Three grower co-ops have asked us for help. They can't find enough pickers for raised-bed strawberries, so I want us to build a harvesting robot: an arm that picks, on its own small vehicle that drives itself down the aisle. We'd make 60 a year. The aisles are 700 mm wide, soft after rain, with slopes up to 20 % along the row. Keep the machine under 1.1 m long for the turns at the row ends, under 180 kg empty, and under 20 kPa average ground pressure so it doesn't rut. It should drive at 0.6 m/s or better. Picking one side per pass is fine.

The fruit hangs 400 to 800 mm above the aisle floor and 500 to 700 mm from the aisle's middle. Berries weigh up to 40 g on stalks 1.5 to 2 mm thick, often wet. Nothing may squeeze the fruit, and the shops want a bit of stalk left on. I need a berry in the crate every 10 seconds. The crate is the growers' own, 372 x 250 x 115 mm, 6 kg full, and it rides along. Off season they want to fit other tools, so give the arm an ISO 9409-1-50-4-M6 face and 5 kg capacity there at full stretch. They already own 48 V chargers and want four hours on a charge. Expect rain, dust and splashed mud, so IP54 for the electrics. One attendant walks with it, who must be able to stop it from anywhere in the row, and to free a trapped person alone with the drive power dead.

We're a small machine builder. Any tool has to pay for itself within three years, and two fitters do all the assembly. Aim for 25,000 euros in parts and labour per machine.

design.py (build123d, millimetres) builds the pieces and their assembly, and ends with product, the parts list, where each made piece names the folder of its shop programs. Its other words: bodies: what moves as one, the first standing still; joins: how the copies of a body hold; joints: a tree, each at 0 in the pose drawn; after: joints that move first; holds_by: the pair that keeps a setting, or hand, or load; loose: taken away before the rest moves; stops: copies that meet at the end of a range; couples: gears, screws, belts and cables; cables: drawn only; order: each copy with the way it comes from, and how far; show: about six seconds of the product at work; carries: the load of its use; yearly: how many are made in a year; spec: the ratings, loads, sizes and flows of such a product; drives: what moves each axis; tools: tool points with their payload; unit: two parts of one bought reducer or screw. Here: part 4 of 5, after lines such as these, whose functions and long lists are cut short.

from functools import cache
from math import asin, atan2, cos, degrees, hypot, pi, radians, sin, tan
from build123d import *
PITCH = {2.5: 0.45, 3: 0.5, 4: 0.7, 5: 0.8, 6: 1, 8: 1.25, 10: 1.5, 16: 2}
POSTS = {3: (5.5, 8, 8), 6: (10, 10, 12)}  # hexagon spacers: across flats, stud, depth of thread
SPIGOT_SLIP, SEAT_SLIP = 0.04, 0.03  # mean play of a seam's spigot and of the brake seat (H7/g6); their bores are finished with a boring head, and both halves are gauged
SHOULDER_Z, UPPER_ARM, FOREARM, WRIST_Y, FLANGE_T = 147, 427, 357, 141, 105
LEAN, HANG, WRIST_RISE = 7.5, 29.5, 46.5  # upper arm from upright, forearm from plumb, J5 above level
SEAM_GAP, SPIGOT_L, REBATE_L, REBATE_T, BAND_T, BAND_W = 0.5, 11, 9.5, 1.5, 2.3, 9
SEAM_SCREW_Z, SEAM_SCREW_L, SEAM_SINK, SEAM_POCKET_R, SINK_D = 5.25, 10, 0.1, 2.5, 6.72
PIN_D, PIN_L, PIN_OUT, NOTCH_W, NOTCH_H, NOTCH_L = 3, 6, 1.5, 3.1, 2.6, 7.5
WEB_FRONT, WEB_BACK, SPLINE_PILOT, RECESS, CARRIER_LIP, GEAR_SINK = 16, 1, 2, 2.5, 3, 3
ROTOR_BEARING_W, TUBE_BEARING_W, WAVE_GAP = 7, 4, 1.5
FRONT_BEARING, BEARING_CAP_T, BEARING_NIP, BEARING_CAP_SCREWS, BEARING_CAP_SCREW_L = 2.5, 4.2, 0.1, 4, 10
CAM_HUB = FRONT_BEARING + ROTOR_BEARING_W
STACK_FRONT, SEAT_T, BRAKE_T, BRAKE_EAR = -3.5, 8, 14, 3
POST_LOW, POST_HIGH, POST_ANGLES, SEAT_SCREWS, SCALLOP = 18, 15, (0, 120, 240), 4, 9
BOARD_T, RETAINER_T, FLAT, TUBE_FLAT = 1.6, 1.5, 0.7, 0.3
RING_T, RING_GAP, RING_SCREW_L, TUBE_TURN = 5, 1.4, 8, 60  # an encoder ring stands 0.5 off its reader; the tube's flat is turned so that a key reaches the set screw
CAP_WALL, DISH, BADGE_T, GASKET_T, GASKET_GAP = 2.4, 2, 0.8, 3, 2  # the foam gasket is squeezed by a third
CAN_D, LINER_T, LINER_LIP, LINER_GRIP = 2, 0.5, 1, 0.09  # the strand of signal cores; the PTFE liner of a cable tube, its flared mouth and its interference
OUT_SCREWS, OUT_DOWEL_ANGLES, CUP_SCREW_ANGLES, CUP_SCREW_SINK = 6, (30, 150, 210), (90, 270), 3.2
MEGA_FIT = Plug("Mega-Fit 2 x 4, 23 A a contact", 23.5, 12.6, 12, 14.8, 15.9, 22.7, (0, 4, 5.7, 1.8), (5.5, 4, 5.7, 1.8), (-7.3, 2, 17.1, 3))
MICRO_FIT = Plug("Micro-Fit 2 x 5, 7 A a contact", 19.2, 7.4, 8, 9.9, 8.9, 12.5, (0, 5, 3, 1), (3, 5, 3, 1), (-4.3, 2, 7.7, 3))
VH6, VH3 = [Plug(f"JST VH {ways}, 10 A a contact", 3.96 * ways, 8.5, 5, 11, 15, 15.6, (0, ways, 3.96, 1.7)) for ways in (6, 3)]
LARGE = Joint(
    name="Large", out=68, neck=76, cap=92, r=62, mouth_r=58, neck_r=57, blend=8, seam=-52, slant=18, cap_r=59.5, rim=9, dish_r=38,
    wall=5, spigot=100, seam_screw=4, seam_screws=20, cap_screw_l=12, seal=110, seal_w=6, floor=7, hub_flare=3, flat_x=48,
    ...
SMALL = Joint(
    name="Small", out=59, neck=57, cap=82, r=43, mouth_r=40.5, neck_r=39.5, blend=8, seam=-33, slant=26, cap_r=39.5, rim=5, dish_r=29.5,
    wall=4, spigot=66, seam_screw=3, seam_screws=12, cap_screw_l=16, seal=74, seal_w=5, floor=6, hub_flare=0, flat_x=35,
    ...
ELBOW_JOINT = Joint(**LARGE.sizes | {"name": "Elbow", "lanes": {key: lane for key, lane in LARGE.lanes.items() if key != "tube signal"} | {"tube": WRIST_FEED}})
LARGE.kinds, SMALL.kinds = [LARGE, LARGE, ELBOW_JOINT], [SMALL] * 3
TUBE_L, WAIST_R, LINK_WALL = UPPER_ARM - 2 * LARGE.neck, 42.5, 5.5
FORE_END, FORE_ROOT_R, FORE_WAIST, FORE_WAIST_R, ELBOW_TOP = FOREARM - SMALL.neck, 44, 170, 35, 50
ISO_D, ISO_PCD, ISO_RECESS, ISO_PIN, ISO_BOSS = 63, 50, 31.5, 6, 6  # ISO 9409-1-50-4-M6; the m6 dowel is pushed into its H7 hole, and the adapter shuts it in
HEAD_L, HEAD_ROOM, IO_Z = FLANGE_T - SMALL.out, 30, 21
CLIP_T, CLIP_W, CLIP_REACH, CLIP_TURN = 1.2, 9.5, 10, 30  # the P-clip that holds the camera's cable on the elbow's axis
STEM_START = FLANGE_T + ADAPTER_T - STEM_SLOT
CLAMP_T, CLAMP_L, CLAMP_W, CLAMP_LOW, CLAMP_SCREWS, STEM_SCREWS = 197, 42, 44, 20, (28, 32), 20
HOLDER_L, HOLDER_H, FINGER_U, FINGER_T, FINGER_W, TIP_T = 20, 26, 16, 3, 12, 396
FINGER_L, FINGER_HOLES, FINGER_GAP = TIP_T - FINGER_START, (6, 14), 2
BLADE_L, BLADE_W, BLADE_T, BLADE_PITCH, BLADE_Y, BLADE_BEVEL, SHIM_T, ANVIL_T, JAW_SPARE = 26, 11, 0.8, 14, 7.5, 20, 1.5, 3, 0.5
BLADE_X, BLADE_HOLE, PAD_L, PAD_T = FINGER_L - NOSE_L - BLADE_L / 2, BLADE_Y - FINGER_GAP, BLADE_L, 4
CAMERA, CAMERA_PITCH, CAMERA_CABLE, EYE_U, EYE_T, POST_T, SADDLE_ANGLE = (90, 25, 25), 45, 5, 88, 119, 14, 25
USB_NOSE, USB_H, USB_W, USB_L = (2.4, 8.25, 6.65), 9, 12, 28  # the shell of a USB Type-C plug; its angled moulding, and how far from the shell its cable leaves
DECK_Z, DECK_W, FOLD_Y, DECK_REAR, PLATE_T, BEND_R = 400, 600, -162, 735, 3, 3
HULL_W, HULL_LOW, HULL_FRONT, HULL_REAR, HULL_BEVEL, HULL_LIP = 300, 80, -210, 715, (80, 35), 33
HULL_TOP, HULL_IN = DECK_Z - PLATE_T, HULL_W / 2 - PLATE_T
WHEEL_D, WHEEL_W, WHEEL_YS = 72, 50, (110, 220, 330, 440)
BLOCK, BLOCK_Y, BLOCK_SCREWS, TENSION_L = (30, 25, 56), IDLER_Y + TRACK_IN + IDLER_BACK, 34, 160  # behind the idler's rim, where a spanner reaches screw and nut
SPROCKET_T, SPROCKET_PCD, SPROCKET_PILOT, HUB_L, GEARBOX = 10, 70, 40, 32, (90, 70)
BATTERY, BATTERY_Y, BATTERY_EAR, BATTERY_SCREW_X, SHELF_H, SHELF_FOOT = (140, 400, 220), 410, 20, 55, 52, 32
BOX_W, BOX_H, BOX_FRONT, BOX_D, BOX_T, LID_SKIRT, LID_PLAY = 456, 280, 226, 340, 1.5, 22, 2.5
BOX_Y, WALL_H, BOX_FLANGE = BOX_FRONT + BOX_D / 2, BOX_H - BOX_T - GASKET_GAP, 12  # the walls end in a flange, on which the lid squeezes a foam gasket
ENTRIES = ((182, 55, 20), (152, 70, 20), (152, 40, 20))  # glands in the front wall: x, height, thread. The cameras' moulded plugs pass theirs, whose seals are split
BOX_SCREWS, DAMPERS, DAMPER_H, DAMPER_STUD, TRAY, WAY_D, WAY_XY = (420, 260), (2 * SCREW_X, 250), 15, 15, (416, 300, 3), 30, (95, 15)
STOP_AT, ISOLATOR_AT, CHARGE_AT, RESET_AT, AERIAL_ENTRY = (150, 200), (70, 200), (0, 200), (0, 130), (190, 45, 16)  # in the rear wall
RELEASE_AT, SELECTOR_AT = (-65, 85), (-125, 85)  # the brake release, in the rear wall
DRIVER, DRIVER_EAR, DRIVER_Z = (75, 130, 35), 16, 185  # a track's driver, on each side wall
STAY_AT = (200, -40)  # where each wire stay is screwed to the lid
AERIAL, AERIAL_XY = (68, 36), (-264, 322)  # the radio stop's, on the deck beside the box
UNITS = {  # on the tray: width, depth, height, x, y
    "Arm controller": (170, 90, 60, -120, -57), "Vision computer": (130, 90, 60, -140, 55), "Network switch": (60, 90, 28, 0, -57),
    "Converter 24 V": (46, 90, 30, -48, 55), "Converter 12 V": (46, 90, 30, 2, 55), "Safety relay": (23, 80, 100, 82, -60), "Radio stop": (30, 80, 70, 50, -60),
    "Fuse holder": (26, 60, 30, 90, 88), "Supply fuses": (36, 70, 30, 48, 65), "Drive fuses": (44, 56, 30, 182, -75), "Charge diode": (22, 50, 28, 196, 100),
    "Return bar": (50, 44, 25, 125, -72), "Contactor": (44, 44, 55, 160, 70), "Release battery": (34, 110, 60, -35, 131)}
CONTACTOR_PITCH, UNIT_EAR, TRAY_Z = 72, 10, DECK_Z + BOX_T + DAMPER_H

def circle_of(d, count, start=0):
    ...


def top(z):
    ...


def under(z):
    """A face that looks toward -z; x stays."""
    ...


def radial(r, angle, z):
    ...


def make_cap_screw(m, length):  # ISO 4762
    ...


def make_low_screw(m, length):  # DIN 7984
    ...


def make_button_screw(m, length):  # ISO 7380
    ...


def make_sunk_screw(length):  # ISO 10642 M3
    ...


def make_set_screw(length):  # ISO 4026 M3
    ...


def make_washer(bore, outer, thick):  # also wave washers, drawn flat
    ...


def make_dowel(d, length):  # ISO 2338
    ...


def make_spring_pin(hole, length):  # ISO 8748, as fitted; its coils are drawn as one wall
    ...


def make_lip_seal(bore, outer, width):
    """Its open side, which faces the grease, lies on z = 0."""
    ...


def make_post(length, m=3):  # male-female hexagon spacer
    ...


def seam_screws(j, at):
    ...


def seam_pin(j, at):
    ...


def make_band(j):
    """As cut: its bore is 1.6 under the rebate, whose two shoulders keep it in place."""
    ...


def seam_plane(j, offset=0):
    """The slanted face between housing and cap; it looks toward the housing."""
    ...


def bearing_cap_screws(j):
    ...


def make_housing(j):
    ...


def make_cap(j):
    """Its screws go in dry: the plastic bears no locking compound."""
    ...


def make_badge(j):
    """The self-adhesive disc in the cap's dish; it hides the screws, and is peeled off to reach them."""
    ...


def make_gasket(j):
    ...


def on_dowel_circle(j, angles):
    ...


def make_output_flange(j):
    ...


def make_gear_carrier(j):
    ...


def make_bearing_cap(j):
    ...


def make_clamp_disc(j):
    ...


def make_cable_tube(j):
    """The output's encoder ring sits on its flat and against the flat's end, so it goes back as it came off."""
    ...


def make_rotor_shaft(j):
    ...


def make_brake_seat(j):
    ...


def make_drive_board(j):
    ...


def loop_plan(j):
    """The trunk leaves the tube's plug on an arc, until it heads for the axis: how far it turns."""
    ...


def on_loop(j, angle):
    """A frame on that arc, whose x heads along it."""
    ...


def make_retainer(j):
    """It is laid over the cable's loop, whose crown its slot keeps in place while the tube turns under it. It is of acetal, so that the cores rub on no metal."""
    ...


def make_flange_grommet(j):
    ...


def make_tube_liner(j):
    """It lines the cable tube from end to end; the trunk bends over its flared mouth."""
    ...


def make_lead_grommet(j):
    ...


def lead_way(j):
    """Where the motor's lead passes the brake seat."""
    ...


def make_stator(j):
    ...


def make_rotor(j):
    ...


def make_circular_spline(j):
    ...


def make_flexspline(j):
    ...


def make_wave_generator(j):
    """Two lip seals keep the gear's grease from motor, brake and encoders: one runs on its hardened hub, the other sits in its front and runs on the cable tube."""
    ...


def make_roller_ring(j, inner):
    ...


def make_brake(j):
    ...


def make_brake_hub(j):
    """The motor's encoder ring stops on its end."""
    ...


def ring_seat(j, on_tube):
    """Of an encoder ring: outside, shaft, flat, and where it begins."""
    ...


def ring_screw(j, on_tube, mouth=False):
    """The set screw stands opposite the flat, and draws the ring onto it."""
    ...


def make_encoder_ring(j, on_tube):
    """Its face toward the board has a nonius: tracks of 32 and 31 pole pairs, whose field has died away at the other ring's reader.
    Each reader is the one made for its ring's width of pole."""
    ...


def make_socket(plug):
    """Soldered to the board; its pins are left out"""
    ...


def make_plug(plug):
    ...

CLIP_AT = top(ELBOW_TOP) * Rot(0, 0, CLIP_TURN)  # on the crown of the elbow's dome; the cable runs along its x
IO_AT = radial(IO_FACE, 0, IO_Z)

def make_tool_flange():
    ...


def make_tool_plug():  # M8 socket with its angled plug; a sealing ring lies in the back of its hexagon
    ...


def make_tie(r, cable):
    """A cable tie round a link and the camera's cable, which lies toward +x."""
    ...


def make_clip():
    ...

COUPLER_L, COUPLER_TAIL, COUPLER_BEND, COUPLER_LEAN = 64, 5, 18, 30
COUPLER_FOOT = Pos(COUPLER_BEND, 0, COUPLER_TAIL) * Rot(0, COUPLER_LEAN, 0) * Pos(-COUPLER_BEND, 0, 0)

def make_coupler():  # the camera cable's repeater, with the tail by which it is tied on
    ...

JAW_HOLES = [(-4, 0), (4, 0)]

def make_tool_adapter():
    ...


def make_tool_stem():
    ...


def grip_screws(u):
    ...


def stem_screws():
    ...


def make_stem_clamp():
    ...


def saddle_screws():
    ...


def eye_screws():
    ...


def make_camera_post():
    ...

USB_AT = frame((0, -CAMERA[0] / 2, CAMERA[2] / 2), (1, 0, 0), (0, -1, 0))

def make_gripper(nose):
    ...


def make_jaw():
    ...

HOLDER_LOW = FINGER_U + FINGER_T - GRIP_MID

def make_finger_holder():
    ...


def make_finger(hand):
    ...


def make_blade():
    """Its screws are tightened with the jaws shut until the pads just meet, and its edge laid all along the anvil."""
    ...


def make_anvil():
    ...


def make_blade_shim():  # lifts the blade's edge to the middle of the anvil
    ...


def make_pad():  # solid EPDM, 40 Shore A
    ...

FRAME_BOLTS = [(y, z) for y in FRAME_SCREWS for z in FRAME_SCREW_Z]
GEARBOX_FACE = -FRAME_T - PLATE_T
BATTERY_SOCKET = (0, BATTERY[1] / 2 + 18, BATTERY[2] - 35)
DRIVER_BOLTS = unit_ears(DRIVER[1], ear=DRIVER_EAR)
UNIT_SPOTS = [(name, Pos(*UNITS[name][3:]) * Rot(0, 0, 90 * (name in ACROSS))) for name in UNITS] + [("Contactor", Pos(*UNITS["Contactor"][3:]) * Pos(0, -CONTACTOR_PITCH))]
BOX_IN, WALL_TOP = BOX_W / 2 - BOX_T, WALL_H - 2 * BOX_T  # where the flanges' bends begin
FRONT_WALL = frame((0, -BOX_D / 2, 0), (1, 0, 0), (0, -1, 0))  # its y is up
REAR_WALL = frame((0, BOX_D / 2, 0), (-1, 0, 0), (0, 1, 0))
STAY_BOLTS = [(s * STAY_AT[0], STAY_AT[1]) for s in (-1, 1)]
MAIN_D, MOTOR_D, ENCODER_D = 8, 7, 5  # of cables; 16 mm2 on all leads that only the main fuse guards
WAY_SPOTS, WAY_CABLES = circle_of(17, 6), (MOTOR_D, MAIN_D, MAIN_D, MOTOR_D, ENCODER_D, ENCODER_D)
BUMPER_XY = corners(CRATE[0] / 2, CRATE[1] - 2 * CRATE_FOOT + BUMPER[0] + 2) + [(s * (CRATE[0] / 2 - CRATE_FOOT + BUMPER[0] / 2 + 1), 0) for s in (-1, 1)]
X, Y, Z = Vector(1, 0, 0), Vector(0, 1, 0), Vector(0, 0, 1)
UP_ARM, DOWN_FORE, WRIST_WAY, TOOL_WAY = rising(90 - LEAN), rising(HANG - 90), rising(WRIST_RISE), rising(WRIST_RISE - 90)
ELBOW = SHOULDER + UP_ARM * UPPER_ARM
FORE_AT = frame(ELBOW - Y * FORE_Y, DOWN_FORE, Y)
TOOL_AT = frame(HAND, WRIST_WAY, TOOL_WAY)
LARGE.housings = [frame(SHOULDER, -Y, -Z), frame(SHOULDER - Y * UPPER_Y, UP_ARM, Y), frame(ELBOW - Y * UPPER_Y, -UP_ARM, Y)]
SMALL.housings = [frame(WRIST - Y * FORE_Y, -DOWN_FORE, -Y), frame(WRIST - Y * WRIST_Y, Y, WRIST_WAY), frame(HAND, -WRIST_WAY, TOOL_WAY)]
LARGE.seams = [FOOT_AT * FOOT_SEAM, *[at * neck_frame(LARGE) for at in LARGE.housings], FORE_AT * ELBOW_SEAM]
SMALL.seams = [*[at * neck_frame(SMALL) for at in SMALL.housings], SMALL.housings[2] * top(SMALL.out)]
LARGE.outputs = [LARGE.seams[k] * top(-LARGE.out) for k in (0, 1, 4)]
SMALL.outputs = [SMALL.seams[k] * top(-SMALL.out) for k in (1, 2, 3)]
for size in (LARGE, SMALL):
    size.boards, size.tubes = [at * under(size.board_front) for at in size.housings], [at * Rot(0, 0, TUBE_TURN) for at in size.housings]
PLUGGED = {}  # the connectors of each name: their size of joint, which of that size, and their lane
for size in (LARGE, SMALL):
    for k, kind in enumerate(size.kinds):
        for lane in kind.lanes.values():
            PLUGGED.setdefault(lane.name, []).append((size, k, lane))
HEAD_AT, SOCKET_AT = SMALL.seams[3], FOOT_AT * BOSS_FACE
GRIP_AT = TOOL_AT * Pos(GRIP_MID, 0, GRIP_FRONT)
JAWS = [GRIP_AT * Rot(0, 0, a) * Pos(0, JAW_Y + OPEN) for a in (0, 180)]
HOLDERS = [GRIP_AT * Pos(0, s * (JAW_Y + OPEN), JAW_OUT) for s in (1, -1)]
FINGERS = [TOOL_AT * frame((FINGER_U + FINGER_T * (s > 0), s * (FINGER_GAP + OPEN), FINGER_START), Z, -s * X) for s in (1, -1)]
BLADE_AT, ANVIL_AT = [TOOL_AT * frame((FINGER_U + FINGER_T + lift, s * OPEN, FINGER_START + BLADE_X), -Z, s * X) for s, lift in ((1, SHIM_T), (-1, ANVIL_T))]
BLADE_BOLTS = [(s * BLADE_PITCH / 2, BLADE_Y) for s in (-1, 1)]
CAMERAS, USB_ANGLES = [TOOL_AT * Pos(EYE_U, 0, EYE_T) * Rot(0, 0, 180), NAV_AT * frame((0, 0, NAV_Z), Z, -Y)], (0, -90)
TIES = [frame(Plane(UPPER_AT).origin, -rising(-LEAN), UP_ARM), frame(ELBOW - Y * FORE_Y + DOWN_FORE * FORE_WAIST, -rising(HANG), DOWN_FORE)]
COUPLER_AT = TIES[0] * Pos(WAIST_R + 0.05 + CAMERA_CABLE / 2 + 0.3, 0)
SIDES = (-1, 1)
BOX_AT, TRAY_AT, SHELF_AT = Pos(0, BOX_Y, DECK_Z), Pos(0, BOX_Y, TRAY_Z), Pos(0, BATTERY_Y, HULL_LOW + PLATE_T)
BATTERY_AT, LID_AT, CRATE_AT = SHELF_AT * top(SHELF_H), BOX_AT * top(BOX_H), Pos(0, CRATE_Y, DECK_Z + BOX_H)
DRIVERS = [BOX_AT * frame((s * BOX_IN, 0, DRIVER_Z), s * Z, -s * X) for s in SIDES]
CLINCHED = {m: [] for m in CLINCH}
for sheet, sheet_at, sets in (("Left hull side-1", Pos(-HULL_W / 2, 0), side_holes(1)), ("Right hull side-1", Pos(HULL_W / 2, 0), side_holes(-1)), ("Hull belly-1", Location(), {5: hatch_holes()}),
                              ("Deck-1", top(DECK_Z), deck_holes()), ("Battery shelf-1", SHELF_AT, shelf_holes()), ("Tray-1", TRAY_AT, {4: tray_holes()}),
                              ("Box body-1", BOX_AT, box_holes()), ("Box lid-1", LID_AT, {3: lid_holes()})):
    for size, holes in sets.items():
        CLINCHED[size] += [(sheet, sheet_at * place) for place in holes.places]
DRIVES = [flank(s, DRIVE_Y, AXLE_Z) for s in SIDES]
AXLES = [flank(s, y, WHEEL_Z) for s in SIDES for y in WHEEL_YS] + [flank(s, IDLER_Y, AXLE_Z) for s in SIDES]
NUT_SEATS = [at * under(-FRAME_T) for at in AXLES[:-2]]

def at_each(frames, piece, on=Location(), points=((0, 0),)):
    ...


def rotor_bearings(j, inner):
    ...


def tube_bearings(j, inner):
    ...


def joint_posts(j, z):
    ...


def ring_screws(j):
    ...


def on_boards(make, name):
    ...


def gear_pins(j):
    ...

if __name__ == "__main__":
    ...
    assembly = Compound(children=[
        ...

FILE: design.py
        *at_each(LARGE.housings, make_encoder_ring(LARGE, False)),  # Large motor encoder ring
        *at_each(LARGE.boards[:2], make_drive_board(LARGE)),  # Large drive board
        LARGE.boards[2] * make_drive_board(ELBOW_JOINT),  # Elbow drive board-1
        *on_boards(make_socket, "Large trunk"),  # Large trunk socket
        *on_boards(make_plug, "Large trunk"),  # Large trunk plug
        *on_boards(make_socket, "Large signal"),  # Large signal socket
        *on_boards(make_plug, "Large signal"),  # Large signal plug
        *on_boards(make_socket, "Large motor"),  # Large motor socket
        *on_boards(make_plug, "Large motor"),  # Large motor plug
        *on_boards(make_socket, "Large brake"),  # Large brake socket
        *on_boards(make_plug, "Large brake"),  # Large brake plug
        *at_each(LARGE.housings, make_post(POST_HIGH), points=joint_posts(LARGE, LARGE.board_back)),  # Large cap post
        *at_each(LARGE.housings, make_retainer(LARGE), under(LARGE.retainer_front)),  # Large cable retainer
        *at_each(LARGE.housings, make_bearing_cap(LARGE)),  # Large bearing cap
        *at_each(LARGE.housings, make_sunk_screw(BEARING_CAP_SCREW_L), top(CAM_HUB + BEARING_CAP_T), bearing_cap_screws(LARGE)),  # Large bearing cap screw
        *at_each(LARGE.housings, make_lip_seal(*LARGE.cam_seal), under(CAM_HUB + BEARING_CAP_T)),  # Large cam seal
        *at_each(LARGE.housings, make_wave_generator(LARGE)),  # Large wave generator
        *at_each(LARGE.housings, make_lip_seal(*LARGE.tube_seal), under(LARGE.spline_front)),  # Large tube seal
        *at_each(LARGE.housings, make_circular_spline(LARGE)),  # Large circular spline
        *at_each(LARGE.outputs, make_flexspline(LARGE)),  # Large flexspline
        *at_each(LARGE.housings, make_gear_carrier(LARGE)),  # Large gear carrier
        *at_each(LARGE.housings, make_roller_ring(LARGE, False)),  # Large output bearing outer
        *at_each(LARGE.outputs, make_roller_ring(LARGE, True)),  # Large output bearing inner
        *at_each(LARGE.housings, make_cap_screw(LARGE.gear_screw, LARGE.gear_screw_l), top(LARGE.roller_front - GEAR_SINK), circle_of(LARGE.gear_pcd, LARGE.gear_screws)),  # Large gear screw
        *gear_pins(LARGE),  # Large gear dowel
        *at_each(LARGE.outputs, make_clamp_disc(LARGE)),  # Large clamp disc
        *at_each(LARGE.outputs, make_spring_pin(LARGE.dowel_hole, LARGE.dowel_l), top(LARGE.disc_front - LARGE.dowel_in), on_dowel_circle(LARGE, OUT_DOWEL_ANGLES)),  # Large output dowel
        *at_each(LARGE.outputs, make_cap_screw(3, LARGE.cup_screw_l), top(LARGE.roller_front - CUP_SCREW_SINK), on_dowel_circle(LARGE, CUP_SCREW_ANGLES)),  # Large cup screw
        *at_each(LARGE.tubes, make_cable_tube(LARGE)),  # Large cable tube
        *at_each(LARGE.tubes, make_tube_liner(LARGE)),  # Large tube liner
        *tube_bearings(LARGE, True),  # Large tube bearing inner
        *tube_bearings(LARGE, False),  # Large tube bearing outer
        *at_each(LARGE.tubes, make_encoder_ring(LARGE, True)),  # Large output encoder ring
        *at_each(ring_screws(LARGE), make_set_screw(RING_SCREW_L)),  # Large ring screw
        *at_each(LARGE.housings, make_lip_seal(LARGE.spigot - SPIGOT_SLIP, LARGE.seal, LARGE.seal_w), top(LARGE.mouth - LARGE.seal_w)),  # Large seal
        *at_each(LARGE.outputs, make_output_flange(LARGE)),  # Large output flange
        *at_each(LARGE.outputs, make_flange_grommet(LARGE), top(LARGE.roller_front - 3)),  # Large flange grommet
        *at_each(LARGE.outputs, make_cap_screw(LARGE.out_screw, LARGE.out_screw_l), top(LARGE.flange_back + LARGE.floor), circle_of(LARGE.out_pcd, OUT_SCREWS)),  # Large flange screw
        *[seam_pin(LARGE, at) * make_dowel(PIN_D, PIN_L) for at in LARGE.seams],  # Large seam pin
        *[place * make_low_screw(LARGE.seam_screw, SEAM_SCREW_L) for at in LARGE.seams for place in seam_screws(LARGE, at)],  # Large seam screw
        *at_each(LARGE.seams, make_band(LARGE), top(REBATE_L - BAND_W)),  # Large band
        *at_each(SMALL.housings, make_housing(SMALL)),  # Small housing
        *at_each(SMALL.housings, make_cap(SMALL)),  # Small cap
        *at_each(SMALL.housings, make_badge(SMALL), under(SMALL.dish_floor)),  # Small badge
        *at_each(SMALL.housings, make_gasket(SMALL), seam_plane(SMALL, -GASKET_T).location),  # Small gasket
        *at_each(SMALL.housings, make_sunk_screw(SMALL.cap_screw_l), points=joint_posts(SMALL, SMALL.dish_floor + 0.1)),  # Small cap screw
        *at_each(SMALL.housings, make_stator(SMALL)),  # Small stator
        *at_each(SMALL.housings, make_rotor(SMALL)),  # Small rotor
        *at_each(SMALL.housings, make_rotor_shaft(SMALL)),  # Small rotor shaft
        *rotor_bearings(SMALL, True),  # Small rotor bearing inner
        *rotor_bearings(SMALL, False),  # Small rotor bearing outer
        *at_each(SMALL.housings, make_washer(SMALL.bearing - 6, SMALL.bearing - 0.5, WAVE_GAP), under(SMALL.bearing_front - ROTOR_BEARING_W)),  # Small wave washer
        *at_each(SMALL.housings, make_brake_seat(SMALL)),  # Small brake seat
        *at_each(SMALL.housings, make_lead_grommet(SMALL), lead_way(SMALL)),  # Small lead grommet
        *at_each(SMALL.housings, make_cap_screw(SMALL.seat_screw, SMALL.seat_screw_l), under(SMALL.seat_back), circle_of(SMALL.seat_pcd, SEAT_SCREWS, 45)),  # Small seat screw
        *at_each(SMALL.housings, make_brake(SMALL)),  # Small brake
        *at_each(SMALL.housings, make_brake_hub(SMALL)),  # Small brake hub
        *at_each(SMALL.housings, make_post(POST_LOW), points=joint_posts(SMALL, SMALL.seat_back - BRAKE_EAR)),  # Small board post
        *at_each(SMALL.housings, make_encoder_ring(SMALL, False)),  # Small motor encoder ring
        *at_each(SMALL.boards, make_drive_board(SMALL)),  # Small drive board
        *on_boards(make_socket, "Small trunk"),  # Small trunk socket
        *on_boards(make_plug, "Small trunk"),  # Small trunk plug
        *on_boards(make_socket, "Small motor"),  # Small motor socket
        *on_boards(make_plug, "Small motor"),  # Small motor plug
        *on_boards(make_socket, "Small brake"),  # Small brake socket
        *on_boards(make_plug, "Small brake"),  # Small brake plug
        *at_each(SMALL.housings, make_post(POST_HIGH), points=joint_posts(SMALL, SMALL.board_back)),  # Small cap post
        *at_each(SMALL.housings, make_retainer(SMALL), under(SMALL.retainer_front)),  # Small cable retainer
        *at_each(SMALL.housings, make_bearing_cap(SMALL)),  # Small bearing cap
        *at_each(SMALL.housings, make_sunk_screw(BEARING_CAP_SCREW_L), top(CAM_HUB + BEARING_CAP_T), bearing_cap_screws(SMALL)),  # Small bearing cap screw
        *at_each(SMALL.housings, make_lip_seal(*SMALL.cam_seal), under(CAM_HUB + BEARING_CAP_T)),  # Small cam seal
        *at_each(SMALL.housings, make_wave_generator(SMALL)),  # Small wave generator
        *at_each(SMALL.housings, make_lip_seal(*SMALL.tube_seal), under(SMALL.spline_front)),  # Small tube seal
        *at_each(SMALL.housings, make_circular_spline(SMALL)),  # Small circular spline
        *at_each(SMALL.outputs, make_flexspline(SMALL)),  # Small flexspline
        *at_each(SMALL.housings, make_gear_carrier(SMALL)),  # Small gear carrier
        *at_each(SMALL.housings, make_roller_ring(SMALL, False)),  # Small output bearing outer
        *at_each(SMALL.outputs, make_roller_ring(SMALL, True)),  # Small output bearing inner
        *at_each(SMALL.housings, make_cap_screw(SMALL.gear_screw, SMALL.gear_screw_l), top(SMALL.roller_front - GEAR_SINK), circle_of(SMALL.gear_pcd, SMALL.gear_screws)),  # Small gear screw
        *gear_pins(SMALL),  # Small gear dowel
        *at_each(SMALL.outputs, make_clamp_disc(SMALL)),  # Small clamp disc
        *at_each(SMALL.outputs, make_spring_pin(SMALL.dowel_hole, SMALL.dowel_l), top(SMALL.disc_front - SMALL.dowel_in), on_dowel_circle(SMALL, OUT_DOWEL_ANGLES)),  # Small output dowel
        *at_each(SMALL.outputs, make_cap_screw(3, SMALL.cup_screw_l), top(SMALL.roller_front - CUP_SCREW_SINK), on_dowel_circle(SMALL, CUP_SCREW_ANGLES)),  # Small cup screw
        *at_each(SMALL.tubes, make_cable_tube(SMALL)),  # Small cable tube
        *at_each(SMALL.tubes, make_tube_liner(SMALL)),  # Small tube liner
        *tube_bearings(SMALL, True),  # Small tube bearing inner
        *tube_bearings(SMALL, False),  # Small tube bearing outer
        *at_each(SMALL.tubes, make_encoder_ring(SMALL, True)),  # Small output encoder ring
        *at_each(ring_screws(SMALL), make_set_screw(RING_SCREW_L)),  # Small ring screw
        *at_each(SMALL.housings, make_lip_seal(SMALL.spigot - SPIGOT_SLIP, SMALL.seal, SMALL.seal_w), top(SMALL.mouth - SMALL.seal_w)),  # Small seal
        *at_each(SMALL.outputs, make_output_flange(SMALL)),  # Small output flange
        *at_each(SMALL.outputs, make_flange_grommet(SMALL), top(SMALL.roller_front - 3)),  # Small flange grommet
        *at_each(SMALL.outputs, make_cap_screw(SMALL.out_screw, SMALL.out_screw_l), top(SMALL.flange_back + SMALL.floor), circle_of(SMALL.out_pcd, OUT_SCREWS)),  # Small flange screw
        *[seam_pin(SMALL, at) * make_dowel(PIN_D, PIN_L) for at in SMALL.seams],  # Small seam pin
        *[place * make_low_screw(SMALL.seam_screw, SEAM_SCREW_L) for at in SMALL.seams for place in seam_screws(SMALL, at)],  # Small seam screw
        *at_each(SMALL.seams, make_band(SMALL), top(REBATE_L - BAND_W)),  # Small band
        HEAD_AT * make_tool_flange(),  # Tool flange-1
        HEAD_AT * IO_AT * make_tool_plug(),  # Tool plug-1
        HEAD_AT * Pos(ISO_PCD / 2, 0, HEAD_L - 7.5) * make_dowel(ISO_PIN, 14),  # Tool dowel-1
        TOOL_AT * top(FLANGE_T) * make_tool_adapter(),  # Tool adapter-1
        *at_each([TOOL_AT], make_cap_screw(6, 16), top(FLANGE_T + 8), circle_of(ISO_PCD, 4, 45)),  # Adapter screw
        TOOL_AT * top(STEM_START) * make_tool_stem(),  # Tool stem-1
        TOOL_AT * under(FLANGE_T) * make_button_screw(8, 30),  # Stem screw-1
        TOOL_AT * top(CLAMP_T) * make_stem_clamp(),  # Stem clamp-1
        *at_each([TOOL_AT], make_cap_screw(5, 20), points=stem_screws()),  # Clamp screw
        *at_each([TOOL_AT], make_cap_screw(4, 45), points=grip_screws(-CLAMP_LOW)),  # Gripper screw
        GRIP_AT * make_gripper(False),  # Gripper body-1
        GRIP_AT * make_gripper(True),  # Gripper nose-1
        *at_each(JAWS, make_jaw()),  # Gripper jaw
        *at_each(HOLDERS, make_finger_holder()),  # Finger holder
        *at_each(HOLDERS, make_cap_screw(3, 25), top(HOLDER_L), JAW_HOLES),  # Holder screw
        FINGERS[0] * make_finger(1),  # Left finger-1
        FINGERS[1] * make_finger(-1),  # Right finger-1
        *at_each(HOLDERS, make_sunk_screw(8), points=[radial(FINGER_T - HOLDER_LOW, 180, 1 + t) for t in FINGER_HOLES]),  # Finger screw
        *at_each(FINGERS, make_pad(), Pos(BLADE_X, -FINGER_GAP)),  # Pad
        BLADE_AT * make_blade(),  # Blade-1
        BLADE_AT * Pos(0, BLADE_Y, -SHIM_T) * make_blade_shim(),  # Blade shim-1
        ANVIL_AT * make_anvil(),  # Anvil-1
        *at_each([BLADE_AT], make_button_screw(2.5, 5), top(BLADE_T), BLADE_BOLTS),  # Left blade screw
        *at_each([ANVIL_AT], make_button_screw(2.5, 6), points=[Pos(*p) * under(0) for p in BLADE_BOLTS]),  # Anvil screw
        TOOL_AT * top(EYE_T) * make_camera_post(),  # Camera post-1
        *at_each([TOOL_AT], make_cap_screw(4, 12), points=saddle_screws()),  # Saddle screw
        *at_each([TOOL_AT], make_cap_screw(3, 16), points=eye_screws()),  # Wrist camera screw
        TIES[0] * make_tie(WAIST_R + 0.05, CAMERA_CABLE),  # Upper arm tie-1
        TIES[1] * make_tie(FORE_WAIST_R + 0.05, CAMERA_CABLE),  # Forearm tie-1
        FORE_AT * CLIP_AT * make_clip(),  # Elbow clip-1
        FORE_AT * CLIP_AT * Pos(0, CLIP_REACH, 2 * CLIP_T) * make_button_screw(4, 8),  # Clip screw-1
        COUPLER_AT * make_coupler(),  # Cable repeater-1
    ])


# ================================================================ the product
def named(piece, count, k=0):
    """The copies of a piece that belong to the k-th set of so many."""
    return [f"{piece}-{k * count + i + 1}" for i in range(count)]


def xyz(v):
    return [round(c, 4) for c in Vector(v)]


def point(at, *p):
    return (at * Pos(*p)).position


def way(at, *d):
    return point(at, *d) - at.position


def put(copies, toward=Z, travel=60):
    return {"put": [copies] if isinstance(copies, str) else copies, "from": xyz(toward), "travel": travel}


def from_above(copies, inward):
    """Lowered into the open hull, then moved out to its wall."""
    return {"put": copies, "path": [xyz(inward * 60), xyz(Z * (DECK_Z - HULL_LOW))]}


def each(copies, places, travel=20):
    return [put(copy, way(at, 0, 0, 1), travel) for copy, at in zip(copies, places)]


def group(name, steps, toward, travel):
    return [{"group": name, "steps": steps}, put("@" + name, toward, travel)]


def thread(d, start, end, male=False, pitch=None):
    return {"male": male, "d": d, "pitch": pitch or PITCH[d], "from": xyz(start), "to": xyz(end)}


def tapped(places, d, deep):
    return [thread(d, at.position, point(at, 0, 0, -deep)) for at in places]


def made(name, material, finish):
    return {name: {"folder": name.lower().replace(" ", "_"), "material": material, "finish": finish}}


def bought(name, what, finish=None, grams=None, **more):
    return {name: {"bought": what, **({"finish": finish} if finish else {}), **({"grams": grams} if grams else {}), **more}}


def spacer_post(name, m, long, finish, grams):
    _, stud, deep = POSTS[m]
    return bought(name, f"male-female hexagon spacer M{m} x {long}", finish, grams, threads=[thread(m, (0, 0, 0), (0, 0, -stud), True), thread(m, (0, 0, long), (0, 0, long - deep))])


def clinched(sheet):
    """The clinch nuts of a sheet, with their places."""
    return [(f"Clinch nut M{m}-{k + 1}", place) for m, nuts in CLINCHED.items() for k, (owner, place) in enumerate(nuts) if owner == sheet]


def nut_steps(sheet):
    return each(*zip(*clinched(sheet)), 5)


WHITE, GREY, BLACK = "#f2f2f4 paint", "#474e5c paint", "#121216 paint"
STEEL, CASTING, ALU = "mild steel S235", "aluminium A356", "aluminium 6061-T6"  # castings are machined in the T6 temper, which their threads need


def joint_pieces(j):
    n, big, out = j.name + " ", j is LARGE, {}
    motor = f"frameless torque motor {j.stator} x {j.stack} mm 48 V {570 if big else 130} W 3000 rpm"
    gear, roller = f"strain wave reducer size {25 if big else 17} 100:1, high-torque cup type", f"sealed crossed roller bearing {j.roller_bore} x {j.roller} x {j.roller_w}"
    brake, small_bearing = f"spring-applied brake 24 V {2.5 if big else 0.5} N m", f"sealed ball bearing {6702 if big else 6700}-2RZ"
    rotor_bearing = f"sealed ball bearing {6805 if big else 6804}-2RZ"
    # the gasket's foam is closed-cell EPDM with an adhesive back
    for name, material, finish in (("housing", CASTING, WHITE), ("cap", "PC-ABS V0", "#e9ebf1 plastic" if big else "#d6dcec plastic"), ("badge", "acrylic", "#f0eef2 plastic"),
                                   ("gasket", "foam", "#c9ccd4 rubber"),
                                   ("band", "silicone", "#1c2f8c rubber"), ("rotor shaft", "alloy steel 42CrMo4", "blackened steel"), ("brake seat", ALU, "aluminium"),
                                   ("drive board", "FR4", "green"), ("cable retainer", "acetal (POM)", "white plastic"), ("bearing cap", ALU, "aluminium"), ("gear carrier", "aluminium 7075-T6", "aluminium"),
                                   ("clamp disc", "steel C45", "blackened steel"), ("cable tube", "stainless steel 304", "stainless steel"), ("output flange", "aluminium 7075-T6", "black anodised aluminium")):
        out |= made(n + name, material, finish)
    for name, what, finish, grams in (("stator", motor, "copper", (640, 170)), ("rotor", motor, "steel", (235, 55)), ("wave generator", gear, "steel", (147, 54)),
                                      ("circular spline", gear, "steel", (180, 60)), ("flexspline", gear, "steel", (70, 28)), ("output bearing outer", roller, "steel", (265, 125)),
                                      ("output bearing inner", roller, "steel", (280, 112)), ("brake", brake, "blackened steel", (330, 85)), ("brake hub", brake, "steel", (42, 24)),
                                      ("tube bearing inner", small_bearing, "steel", (1.5, 0.7)), ("tube bearing outer", small_bearing, "steel", (2.5, 1.2)),
                                      ("rotor bearing inner", rotor_bearing, "steel", (8, 6.5)), ("rotor bearing outer", rotor_bearing, "steel", (13, 11)),
                                      ("output dowel", f"coiled spring pin ISO 8748 {j.dowel} x {j.dowel_l}", "spring steel", (3.4, 1)),
                                      ("gear dowel", f"hardened diamond locating pin {j.gear_screw} x {4 * j.gear_screw}", "steel", (1.3, 0.5)),
                                      ("wave washer", f"wave spring washer for a {j.bearing} mm bearing, 0.4 thick, 3 high when free, {100 if big else 80} N at {WAVE_GAP}", "spring steel", (1.5, 1))):
        out |= bought(n + name, what, finish, grams[not big])
    for name, on_tube, grams in (("motor encoder ring", False, (18, 11)), ("output encoder ring", True, (13, 10))):
        outer, shaft = ring_seat(j, on_tube)[:2]
        out |= bought(n + name, f"magnetic nonius ring {outer} mm, 32 pole pairs of {j.poles[on_tube]} mm poles, on a hub with a {shaft} mm D-bore", "black plastic", grams[not big],
                      threads=tapped([ring_screw(j, on_tube, True)], 3, (outer - shaft) / 2))
    for lane in j.lanes.values():
        for half in (" socket", " plug"):
            out |= bought(lane.name + half, "connector " + lane.plug.what, "white plastic", {MEGA_FIT: 8, MICRO_FIT: 2.5, VH6: 2, VH3: 1}.get(lane.plug, 0.2))
    # Gear and flange screws are of class 12.9, on degreased faces: M3 at 2 N m, M4 at 4.5, M6 at 15
    for name, what in (("cap screw", f"ISO10642 M3x{j.cap_screw_l}"), ("bearing cap screw", f"ISO10642 M3x{BEARING_CAP_SCREW_L}"),
                       ("seat screw", f"ISO4762 M{j.seat_screw}x{j.seat_screw_l}"), ("gear screw", f"ISO4762 M{j.gear_screw}x{j.gear_screw_l}"),
                       ("cup screw", f"ISO4762 M3x{j.cup_screw_l}"), ("ring screw", f"ISO4026 M3x{RING_SCREW_L}"),
                       ("flange screw", f"ISO4762 M{j.out_screw}x{j.out_screw_l}"), ("seam pin", f"ISO2338 {PIN_D}x{PIN_L}")):
        out |= bought(n + name, what)
    out |= bought(n + "seam screw", f"low-head socket screw DIN 7984 M{j.seam_screw} x {SEAM_SCREW_L}, class 08.8", "zinc steel", 1.4 if big else 0.7,
                  threads=[thread(j.seam_screw, (0, 0, 0), (0, 0, -SEAM_SCREW_L), True)])
    out |= bought(n + "tube liner", f"flanged PTFE sleeve {j.tube_bore} x {LINER_T}, cut to length", "white plastic", 4.7 if big else 2.6, material="PTFE")
    for name, sizes in (("cam seal", j.cam_seal), ("tube seal", j.tube_seal)):
        out |= bought(n + name, "rotary lip seal {} x {} x {}".format(*sizes), "black rubber", round(sizes[0] / 10), material="rubber FKM")
    for name, long in (("board post", POST_LOW), ("cap post", POST_HIGH)):
        out |= spacer_post(n + name, 3, long, "brass", 3)
    for name, hole in (("flange grommet", j.tube_bore), ("lead grommet", j.lead_d + 2)):
        out |= bought(n + name, f"sleeve grommet for a {hole} mm hole", "black rubber", 0.5, material="rubber NBR")
    return out | bought(n + "seal", f"rotary lip seal {j.spigot} x {j.seal} x {j.seal_w}", "black rubber", 14 if big else 6, material="rubber NBR")


def board_copy(j, k):
    return f"{j.kinds[k].name} drive board-{j.kinds[:k + 1].count(j.kinds[k])}"


def connectors(j, k, half):
    """The sockets or the plugs on a joint's board, by their lanes."""
    return {key: f"{lane.name} {half}-{PLUGGED[lane.name].index((j, k, lane)) + 1}" for key, lane in j.kinds[k].lanes.items()}


def joint_copies(j, k):
    """The copies of one joint: those that stay with its housing, that spin with its rotor, and that turn with its output."""
    def some(names):
        return [copy for name, count in names for copy in named(f"{j.name} {name}", count, k)]

    def one(names):
        return some((name, 1) for name in names.split(", "))

    set_screws = some((("ring screw", 2),))
    return (one("housing, cap, badge, gasket, stator, wave washer, brake seat, lead grommet, brake, cable retainer, bearing cap, cam seal, gear dowel, circular spline, gear carrier, output bearing outer, seal")
            + [board_copy(j, k), *connectors(j, k, "socket").values(), *connectors(j, k, "plug").values()] + some((("bearing cap screw", BEARING_CAP_SCREWS),))
            + some((("cap screw", 3), ("rotor bearing outer", 2), ("seat screw", SEAT_SCREWS), ("board post", 3), ("cap post", 3), ("gear screw", j.gear_screws))),
            one("rotor, rotor shaft, brake hub, motor encoder ring, wave generator, tube seal, tube bearing outer") + some((("rotor bearing inner", 2),)) + set_screws[:1],
            one("flexspline, output bearing inner, clamp disc, cable tube, tube liner, tube bearing inner, output encoder ring, output flange, flange grommet")
            + some((("flange screw", OUT_SCREWS), ("output dowel", 3), ("cup screw", 2))) + set_screws[1:])


def seam_copies(j, k):
    return [f"{j.name} seam pin-{k + 1}", f"{j.name} band-{k + 1}", *named(f"{j.name} seam screw", j.seam_screws, k)]


def joint_joins(j, k):
    return [[copy, f"{j.name} {other}-{k + 1}", how] for name, count, other, how in (
        ("stator", 1, "housing", "glue"), ("rotor", 1, "rotor shaft", "glue"), ("wave generator", 1, "rotor shaft", "glue"), ("brake hub", 1, "rotor shaft", "glue"),
        ("cable tube", 1, "clamp disc", "glue"), ("seal", 1, "housing", "press"), ("tube bearing outer", 1, "rotor shaft", "press"), ("rotor bearing inner", 2, "rotor shaft", "press"),
        ("cam seal", 1, "bearing cap", "press"), ("tube seal", 1, "wave generator", "press"), ("tube liner", 1, "cable tube", "press"), ("gear dowel", 1, "housing", "press"),
        *[("output dowel", 3, other, "press") for other in ("clamp disc", "flexspline", "output bearing inner")], ("badge", 1, "cap", "glue"), ("gasket", 1, "housing", "glue"))
        for copy in named(f"{j.name} {name}", count, k)] + [[socket, board_copy(j, k), "solder"] for socket in connectors(j, k, "socket").values()]


def plug_in(j, k, *keys):
    """Each plug is let down onto the open board, and pushed along it into its socket."""
    lanes, plugs = j.kinds[k].lanes, connectors(j, k, "plug")
    return [{"put": [plugs[key]], "path": [xyz(way(j.boards[k] * lane.at, *move)) for move in ((-0.7 * lane.plug.body - 1, 0, 0), (0, 0, 30))]} for key, lane in lanes.items() if key in keys]


def joint_steps(j, k, pin):
    """One joint, built on the bench: motor and brake from the cap end, then the gear and the output from the other, then the board.
    Cup and rigid ring are meshed on the output bearing first, and are let down on the wave generator while the rotor is turned.
    The tube's bearing is pressed into the bare shaft, and the spring pins into bearing, cup and disc while an anvil can stand under the disc."""
    def c(name, count=1):
        return named(f"{j.name} {name}", count, k)

    front = way(j.housings[k], 0, 0, 1)
    back, label = -front, f"{j.name.lower()} {k + 1}"
    bearings = list(map(list, zip(c("rotor bearing inner", 2), c("rotor bearing outer", 2))))
    set_screws = each(c("ring screw", 2), ring_screws(j)[2 * k:], 12)
    return [{"put": c("housing")}, put(c("gear dowel"), front), put(c("stator"), back, 90),
            *group("rotor " + label, [{"put": c("rotor shaft")}, put(c("tube bearing outer") + c("tube bearing inner"), back),
                                      put(c("rotor"), back, 70), put(bearings[1], back)], back, 110), put(bearings[0], front, 70),
            *group("bearing cap " + label, [{"put": c("bearing cap")}, put(c("cam seal"), front, 10)], front, 70), put(c("bearing cap screw", BEARING_CAP_SCREWS), front, 70),
            put(c("wave washer"), back), *group("seat " + label, [{"put": c("brake seat")}, {"put": c("lead grommet"), "in_place": "opened"}], back, 60),
            put(c("seat screw", SEAT_SCREWS), back), put(c("brake") + c("brake hub"), back), put(c("board post", 3), back),
            put(c("motor encoder ring"), back), set_screws[0], *group("cam " + label, [{"put": c("wave generator")}, put(c("tube seal"), front, 10)], front, 70),
            *group("gear " + label, [{"put": c("output bearing outer") + c("output bearing inner")}, put(c("flexspline"), back, 40),
                                     *group("tube " + label, [{"put": c("clamp disc")}, put(c("cable tube"), back, 30)], back, 50), put(c("output dowel", 3), front, 35),
                                     put(c("cup screw", 2), front, 25), put(c("gear carrier"), back), put(c("circular spline"), back)], front, 150),
            put(c("gear screw", j.gear_screws), front, 70), put(c("seal"), front),
            *group("flange " + label, [{"put": c("output flange")}, put(f"{j.name} seam pin-{pin + 1}", way(j.seams[pin], 1, 0, 0), 12),
                                       {"put": c("flange grommet"), "in_place": "opened"}], front, 60), put(c("flange screw", OUT_SCREWS), front),
            *group("board " + label, [{"put": [board_copy(j, k)]}, put(list(connectors(j, k, "socket").values()), back, 10)], back, 60),
            put(c("output encoder ring"), back), set_screws[1], put(c("tube liner"), back, 130), put(c("cap post", 3), back), *plug_in(j, k, "motor", "brake")]


def cap_steps(j, k):
    """On the finished arm the trunk is plugged in from above, and the joint is shut."""
    def c(name, count=1):
        return named(f"{j.name} {name}", count, k)

    back = way(j.housings[k], 0, 0, -1)
    return [*plug_in(j, k, "neck", "neck signal", "tube", "tube signal"),
            put(c("cable retainer"), back, 20), put(c("gasket"), back, 65), put(c("cap"), back, 65), put(c("cap screw", 3), back, 25), put(c("badge"), back, 20)]


def seam_steps(j, k, travel=14):
    return [*each(named(f"{j.name} seam screw", j.seam_screws, k), seam_screws(j, j.seams[k]), travel), {"put": [f"{j.name} band-{k + 1}"], "in_place": "threaded"}]


def wheel_steps(k):
    out, wheel = way(AXLES[k], 0, 0, 1), WHEEL_NAMES[k][1]
    rings = [list(pair) for pair in zip(named("Wheel bearing inner", 2, k), named("Wheel bearing outer", 2, k))]
    nut = [put(f"Axle washer-{k + 1}", -out, 30), put(f"Axle nut-{k + 1}", -out, 30)] if k < len(NUT_SEATS) else [put(f"{name}-{k - len(NUT_SEATS) + 1}", -out, 30) for name in ("Slot cover", "Idler nut")]
    return [put(f"Axle-{k + 1}", out), *nut,
            *group(f"wheel {k + 1}", [{"put": [wheel]}, put(rings[0], -out, 30), put(rings[1], out, 30)], out, 70), put(f"Circlip-{k + 1}", out, 10)]


def drive_steps(k):
    out, n = X * SIDES[k], f"-{k + 1}"
    rings, spacers = [list(pair) for pair in zip(named("Drive bearing inner", 2, k), named("Drive bearing outer", 2, k))], named("Spacer", 2, k)
    return [put("Track frame" + n, out), from_above(named("Frame screw", len(FRAME_BOLTS), k), -out), put("Tension block" + n, out), from_above(named("Block screw", 2, k), -out),
            *group("tensioner" + n, [{"put": ["Tension screw" + n]}, put("Tension nut" + n, -Y, TENSION_L)], Y, TENSION_L), put(["Gearmotor" + n, "Gearmotor sleeve" + n], -out, 100),
            *group("drive" + n, [{"put": ["Drive housing" + n]}, put(rings[0], -out), put(spacers[0], out), put(rings[1], out), put("Drive shaft" + n, -out, 100), put(spacers[1], out),
                                 put("Drive seal" + n, out), put(["Gearbox key" + n, "Hub key" + n], Z, 20)], out, 100),
            put(named("Drive screw", 4, k), out), put("Sprocket hub" + n, out), put("End washer" + n, out), put("End screw" + n, out), put("Sprocket" + n, out),
            put(named("Sprocket screw", 6, k), out)]


def finger_steps(k):
    n, (cutter, screws) = f"-{k + 1}", CUTTERS[k]
    return [*group("finger" + n, [{"put": [SIDE_NAMES[k].title() + " finger-1"]}, put("Pad" + n, way(FINGERS[k], 0, -1, 0), 10), *[put(copy, WRIST_WAY, 10) for copy in cutter], put(screws, WRIST_WAY, 10),
                                  put("Finger holder" + n, WRIST_WAY, 10), put(named("Finger screw", 2, k), -WRIST_WAY, 15)], TOOL_WAY, 30), put(named("Holder screw", 2, k), TOOL_WAY, 30)]


CUTTERS = ((["Blade shim-1", "Blade-1"], named("Left blade screw", 2)), (["Anvil-1"], named("Anvil screw", 2)))
SIDE_NAMES = ("left", "right")
WHEEL_NAMES = [(f"{side} wheel {i + 1}", f"Road wheel-{k * len(WHEEL_YS) + i + 1}") for k, side in enumerate(SIDE_NAMES) for i in range(len(WHEEL_YS))]
WHEEL_NAMES += [(f"{side} idler", f"Idler-{k + 1}") for k, side in enumerate(SIDE_NAMES)]
LINKS = ["carrier", "shoulder", "upper arm", "forearm", "wrist 1", "wrist 2", "tool"]
ELBOW_FOLD = 180 - LEAN - HANG
# name, size, which of that size, axis, range, whether its housing rides on the link that it moves
# The ranges are the arm's own. On the carrier its controller also keeps it off deck, hull and box, and J1 and J3 to J6 within the camera cable's slack (the elbow from folded to straight)
AXES = [("J1", LARGE, 0, Z, [-360, 360], True), ("J2", LARGE, 1, Y, [-360 - LEAN, 360 - LEAN], True), ("J3", LARGE, 2, Y, [-160 - ELBOW_FOLD, 160 - ELBOW_FOLD], False),
        ("J4", SMALL, 0, Y, [-360, 360], False), ("J5", SMALL, 1, WRIST_WAY, [-360, 360], False), ("J6", SMALL, 2, TOOL_WAY, [-360, 360], False)]
HOME = [LINKS[i + rides] for i, (*_, rides) in enumerate(AXES)]  # the link that each housing belongs to
DRIVEN = [LINKS[i + 1 - rides] for i, (*_, rides) in enumerate(AXES)]  # and each output

bodies = {link: [] for link in LINKS}
for i, (axis_name, size, k, *_) in enumerate(AXES):
    fixed, spinning, turning = joint_copies(size, k)
    bodies[HOME[i]] += fixed
    bodies[DRIVEN[i]] += turning
    bodies[axis_name + " rotor"] = spinning
for size, owners in ((LARGE, ("carrier", "shoulder", "upper arm", "upper arm", "forearm")), (SMALL, LINKS[3:])):
    for k, link in enumerate(owners):
        bodies[link] += seam_copies(size, k)
bodies["upper arm"] += ["Upper arm-1", "Upper arm tie-1", "Cable repeater-1"]
bodies["forearm"] += ["Forearm-1", "Forearm tie-1", "Elbow clip-1", "Clip screw-1"]
bodies["tool"] += [name + "-1" for name in ("Tool flange", "Tool plug", "Tool dowel", "Tool adapter", "Tool stem", "Stem screw", "Stem clamp", "Gripper body", "Gripper nose", "Camera post", "Camera", "Camera glass", "Wrist camera plug")]
bodies["tool"] += named("Adapter screw", 4) + named("Clamp screw", 2) + named("Gripper screw", 4) + named("Saddle screw", 2) + named("Wrist camera screw", 2)
for k, side in enumerate(SIDE_NAMES):
    bodies[side + " jaw"] = [f"{name}-{k + 1}" for name in ("Gripper jaw", "Finger holder", "Pad")] + named("Holder screw", 2, k) + named("Finger screw", 2, k)
    bodies[side + " jaw"] += [f"{side.title()} finger-1", *sum(CUTTERS[k], [])]
    bodies[side + " sprocket"] = [f"{name}-{k + 1}" for name in ("Gearmotor sleeve", "Drive shaft", "Gearbox key", "Hub key", "Sprocket hub", "End washer", "End screw", "Sprocket")]
    bodies[side + " sprocket"] += named("Drive bearing inner", 2, k) + named("Spacer", 2, k) + named("Sprocket screw", 6, k)
for k, (body, wheel) in enumerate(WHEEL_NAMES):
    bodies[body] = [wheel, *named("Wheel bearing outer", 2, k)]
bodies["lid"] = ["Box lid-1", *named("Lid hinge leaf", 2), *named("Lid hinge screw", 4), *named("Bumper", len(BUMPER_XY)), *[nut for nut, _ in clinched("Box lid-1")]]
bodies["lid"] += ["Lid handle-1", *[copy for name in ("Stay screw", "Stay nut", "Handle screw", "Latch pin") for copy in named(name, 2)]]
bodies |= {f"latch {k + 1}": [f"Latch hook-{k + 1}"] for k in range(2)}
bodies["crate"] = ["Crate-1"]

# ---------------------------------------------------------------- cables
def along(body, at, *steps):
    """Points (place, direction) of a cable, given in a frame; a trunk's points also say which way its two strands lie."""
    return [[body, xyz(point(at, *p)), *[xyz(way(at, *d).normalized()) for d in ways]] for p, *ways in steps]


def backward(points):
    return [[body, p, [-c for c in d], *side] for body, p, d, *side in reversed(points)]


def cable(d, points, finish="black rubber"):
    return {"d": d, "finish": finish, "through": [p[:3] for p in points]}


def trunk(d, points, first=(), last=(), hand=1):
    """The strand of plus cores, the strand of minus cores, and in the groove between them, on one hand or the other, the signal strand: the CAN pair and the release core.
    At its first and last points that strand may go its own way, to a plug of its own."""
    strands, across, groove = ([], [], []), Vector(points[0][3]) * hand, (CAN_D * (2 * d + CAN_D)) ** 0.5 / 2
    for body, p, heading, side in points:
        ahead = Vector(heading)
        side = (Vector(side) - ahead * ahead.dot(Vector(side))).normalized()
        across = side if side.dot(across) > -0.01 else -side
        for strand, offset in zip(strands, (across * d / 2, across * -d / 2, ahead.cross(across) * groove)):
            strand.append([body, xyz(Vector(p) + offset), heading])
    signal = [*first, *strands[2][len(first):len(points) - len(last)], *backward(last)]
    return [cable(*row) for row in zip((d, d, CAN_D), (*strands[:2], signal), ("red plastic", "black plastic", "violet plastic"))]


UP, DOWN = (0, 0, 1), (0, 0, -1)


def tube_way(i):
    """From the tube's plug in a rising arc to the retainer's slot, over the encoder ring and the liner's mouth, and through the tube to the output flange."""
    j, k = AXES[i][1:3]
    lane, (turned, far) = j.kinds[k].lanes["tube"], loop_plan(j)
    low, r, points = lane.plug.h / 2, 3.6 * lane.d, []
    rise, past = (j.crown - low) / 2, min(j.tube_bore / 2 - LINER_T - lane.d - 0.5, 1)  # it enters the tube a little past its axis
    for share in (0, 0.25, 0.5, 0.75, 1):
        slope = rise * pi * sin(pi * share) / (j.loop * radians(turned))
        points += along(HOME[i], j.boards[k] * on_loop(j, share * turned), ((0, 0, low + rise * (1 - cos(pi * share))), (1, 0, slope), UP))
    over = j.boards[k] * on_loop(j, turned)
    points += along(HOME[i], over, *[((far + past - r + r * sin(a), 0, j.crown - r + r * cos(a)), (cos(a), 0, -sin(a)), (sin(a), 0, cos(a))) for a in (0, pi / 4, pi / 2)[far + past - r < 1:]])
    return points + along(DRIVEN[i], over, ((far, 0, j.board_back - j.flange_back - j.floor), DOWN, X))


def signal_lead(i, name):
    """From a large joint's signal plug toward the trunk beside it."""
    j, k = AXES[i][1:3]
    lane = j.lanes[name + " signal"]
    z = lane.plug.h / 2
    return along(HOME[i], j.boards[k] * lane.at, ((0, 0, z), -X), *[((-13, 7, z + 3), (-1, 1.4, 0.4))] * (name == "tube"))


def up_to_plug(i, name):
    """From under a joint's board through its notch, and over into the plug."""
    j, k = AXES[i][1:3]
    lane = j.kinds[k].lanes[name]
    r, z = lane.bend, lane.plug.h / 2
    bend = [((-lane.run - r * cos(a), 0, z - r + r * sin(a)), (sin(a), 0, cos(a)), (-cos(a), 0, sin(a))) for a in (0, pi / 4, pi / 2)]
    return along(HOME[i], j.boards[k] * lane.at, *bend, *[((0, 0, z), X, UP)] * bool(lane.run))


def neck_way(i):
    """From a joint's neck, past motor and brake, to the neck's plug."""
    j, k = AXES[i][1:3]
    x, r = j.flat_x + j.trunk_d / 2 + 1.2, 3.6 * j.trunk_d
    return along(HOME[i], j.housings[k], ((x + r, 0, 0), -X, Y), ((x, 0, -r), DOWN, Y),
                 ((x, -1.2 * j.trunk_d, j.seat_front), (-0.05, -0.35, -1), Y)) + up_to_plug(i, "neck")


def joint_leads(i):
    j, k = AXES[i][1:3]
    motor, lane = tuple(lead_way(j).position)[:2], j.lanes["brake"]
    out = (Vector(*tuple(point(lane.at, -lane.bend, 0, 0))[:2])).normalized()  # the brake's lead leaves its rim under the notch
    level, bend = Z * (j.board_front - j.seat_back + BRAKE_T / 2), point(lane.at, -lane.bend, 0, -BOARD_T) - out * lane.bend
    return [cable(j.lead_d, along(HOME[i], j.housings[k], ((*motor, j.stack_back - j.winding), DOWN), ((*motor, j.seat_back - 1), DOWN)) + up_to_plug(i, "motor"), "red plastic"),
            cable(lane.d, along(HOME[i], j.boards[k], (out * j.brake / 2 + level, out), (bend + level, out), (bend + level + (out + Z) * lane.bend, UP)) + up_to_plug(i, "brake"), "blue plastic")]


def terminal(name, end, across=0, copy=0):
    """A place on a unit's front (-1) or rear (1) terminal strip."""
    at = [at for which, at in UNIT_SPOTS if which == name][copy]
    return point(TRAY_AT * at, across, end * (UNITS[name][1] / 2 - 8), TRAY[2] + UNITS[name][2])


def arch(a, b, d):
    """From one upright terminal over to another."""
    span = Vector(b.X - a.X, b.Y - a.Y)
    r, high = min(span.length / 2, 10 * d), max(a.Z, b.Z, TRAY_Z + TRAY[2] + UNITS["Safety relay"][2] - 20) + 2
    e = span.normalized()
    tops = [Vector(a.X, a.Y, high + r) + e * r, Vector(b.X, b.Y, high + r) - e * r]
    return along("carrier", Location(), (a, UP), ((a.X, a.Y, high), UP), *[(p, e) for p in tops[: 1 + (span.length > 2 * r + 1)]], ((b.X, b.Y, high), DOWN), (b, DOWN))


def from_wall(start, heading, end, d):
    """From the back of a part in the box's wall to an upright terminal."""
    return along("carrier", Location(), (start, heading), (end + Z * 25, DOWN), (end, DOWN))


def through_deck(k):
    """The k-th of six places in the grommet between box and hull."""
    return point(BOX_AT * Pos(*WAY_XY), *WAY_SPOTS[k], 0)


def battery_lead(s, end):
    """From the battery's plug over its top and up through the grommet to a terminal."""
    start, hole, level = point(BATTERY_AT * Pos(*BATTERY_SOCKET), 9 * s, 0, 0), through_deck(1 + (s < 0)), HULL_TOP - 28
    r = (level - start.Z) / 2
    return (along("carrier", Location(), (start, Y), (start + Y * 5, Y), (start + Vector(0, 5 + r, r), UP), (start + Vector(0, 5, 2 * r), -Y),
                  ((hole.X, hole.Y + 26, level), -Y), ((hole.X, hole.Y, level + 26), UP)) + arch(hole + Z * 25, end, MAIN_D))


def entry(k, deep):
    return point(BOX_AT * FRONT_WALL, *ENTRIES[k][:2], -deep)


def into_box(k, end, d):
    rise = entry(k, 12 + 3.5 * d) + Z * 3.5 * d
    return along("carrier", Location(), (entry(k, -ENTRIES[k][2] - 4), Y), (entry(k, 12), Y)) + arch(rise, end, d)


def wall_part(at, across):
    return point(BOX_AT * REAR_WALL, at[0] + across, at[1], -BOX_T - 46)


def driver_lead(k, end, high, to):
    """From a track driver's front (-1) or rear (1) strip, down to an upright terminal or to the grommet."""
    start, inward = point(DRIVERS[k], SIDES[k] * high, end * (DRIVER[1] / 2 - 8), DRIVER[2]), -SIDES[k] * X
    over = [] if abs(to.X - start.X) > 70 else [(start + (inward - Z) * 22, DOWN)]
    return along("carrier", Location(), (start, inward), *over, (to + Z * 25, DOWN), (to, DOWN))


def motor_cable(k, place, high, d):
    """From a track's driver through the grommet to its motor; the left one's crosses over the battery."""
    hole, end, level = through_deck(place), point(DRIVES[k], 175 + high, 0, GEARBOX_FACE - GEARBOX[1] / 2) - Y * 30, HULL_TOP - 21
    over = [] if k else [((hole.X - 23, hole.Y, level), -X), ((-BATTERY[0] / 2, hole.Y + 25, level), (-1, 0.4, 0))]
    return cable(d, driver_lead(k, 1, high, hole + Z * 25) + along("carrier", Location(), (hole - Z, DOWN), *over, (end - Y * 40, Y), (end, Y)), "orange rubber" if d == MOTOR_D else "green rubber")


def stay(k):
    """A wire from the lid to the driver's front screw. It is taut when the lid is open, and spares the hinges' stops; its eyes are left out"""
    start, end = point(LID_AT, STAY_BOLTS[k][0], STAY_AT[1] - 3.5, -BOX_T - 2), point(BOX_AT, SIDES[k] * (BOX_IN - 5.5), DRIVER_BOLTS[0][1] - 3.5, DRIVER_Z)
    r, y = (start.Z - end.Z) / 2, BOX_Y - 108
    return cable(2, along("lid", Location(), (start, -Y)) + along("carrier", Location(), ((end.X, y - r, end.Z + r), DOWN), ((end.X, y, end.Z), Y), (end, Y)), "stainless steel")


def from_camera(k, body):
    return along(body, CAMERAS[k] * USB_AT * Rot(0, 0, USB_ANGLES[k]), ((USB_L, 0, USB_H / 2), X))


LIE = DECK_Z + 7
# The wrist camera's cable crosses the elbow on its axis: it runs up the forearm to the clip on the dome's crown, and from there in a free bow to the repeater.
# At every angle of the elbow the clip stays about 240 from the repeater, and the bow is 305 long
WRIST_CAMERA_CABLE = (
    from_camera(0, "tool") + along("tool", TOOL_AT, ((-20, 56, EYE_T + 19), (-1, -0.05, 0.05)))
    + along("wrist 1", Location(), ((283, -180, 536), (-1, 0.15, 0)))
    + along("forearm", Location(), ((196, -135, 562), (-0.65, 0.5, 0.55)), ((140, -65, 625), (-0.3, 0.4, 0.8)), ((128, -30, 712), (0, 0.1, 1)))
    + along("forearm", TIES[1], ((FORE_WAIST_R + 3, 0, 0), DOWN))
    + along("forearm", FORE_AT, ((120, 39, 6), (-1, 0, 0.25)), ((66, 30, 36), (-1, -0.25, 0.5)))
    + along("forearm", FORE_AT * CLIP_AT, *[((x, 0, CLIP_T + CAMERA_CABLE / 2), -X) for x in (2 * CLIP_W, -CLIP_W / 2)])
    + along("upper arm", Pos(ELBOW), ((-56, 18, 18), (-0.55, -0.65, -0.55)), ((-64, -48, -42), (0, -0.75, -0.65)), ((-80, -108, -85), (-0.45, -0.7, -0.55)))
    + along("upper arm", COUPLER_AT * COUPLER_FOOT, ((0, 0, COUPLER_L), DOWN)))
DECK_CAMERA_CABLE = (
    along("upper arm", COUPLER_AT, ((0, 0, -COUPLER_TAIL), DOWN)) + along("upper arm", Location(), ((-62, -128, 620), (-0.35, 0.2, -1)))
    + along("carrier", Location(), ((-118, -75, 478), (-0.3, 0.25, -1)), ((-130, -40, LIE), (0.3, 1, -0.1)), ((-88, 45, LIE), (0.6, 1, 0)), ((20, 105, LIE), (1, 0.15, 0)),
            ((118, 140, 440), (0.8, 0.5, 0.55))) + into_box(1, terminal("Vision computer", -1, 45), CAMERA_CABLE))

AERIAL_CABLE = (
    along("carrier", Pos(*AERIAL_XY, DECK_Z), ((0, AERIAL[0] / 2 - 1, 3), Y), ((0, BOX_FRONT + BOX_D + 20 - AERIAL_XY[1], 2.2), Y))
    + along("carrier", BOX_AT * REAR_WALL * Pos(*AERIAL_ENTRY[:2]), ((35, -22, 58), (-1, 0.5, 0)), ((0, 0, AERIAL_ENTRY[2] + 4), DOWN), ((0, 0, -12), DOWN))
    + arch(point(BOX_AT * REAR_WALL * Pos(*AERIAL_ENTRY[:2]), 0, 13, -25), terminal("Radio stop", 1, -8), 4))

RELEASE_BLOCK, SELECTOR_BLOCK = [wall_part(at, 0) + Y * 8.5 for at in (RELEASE_AT, SELECTOR_AT)]
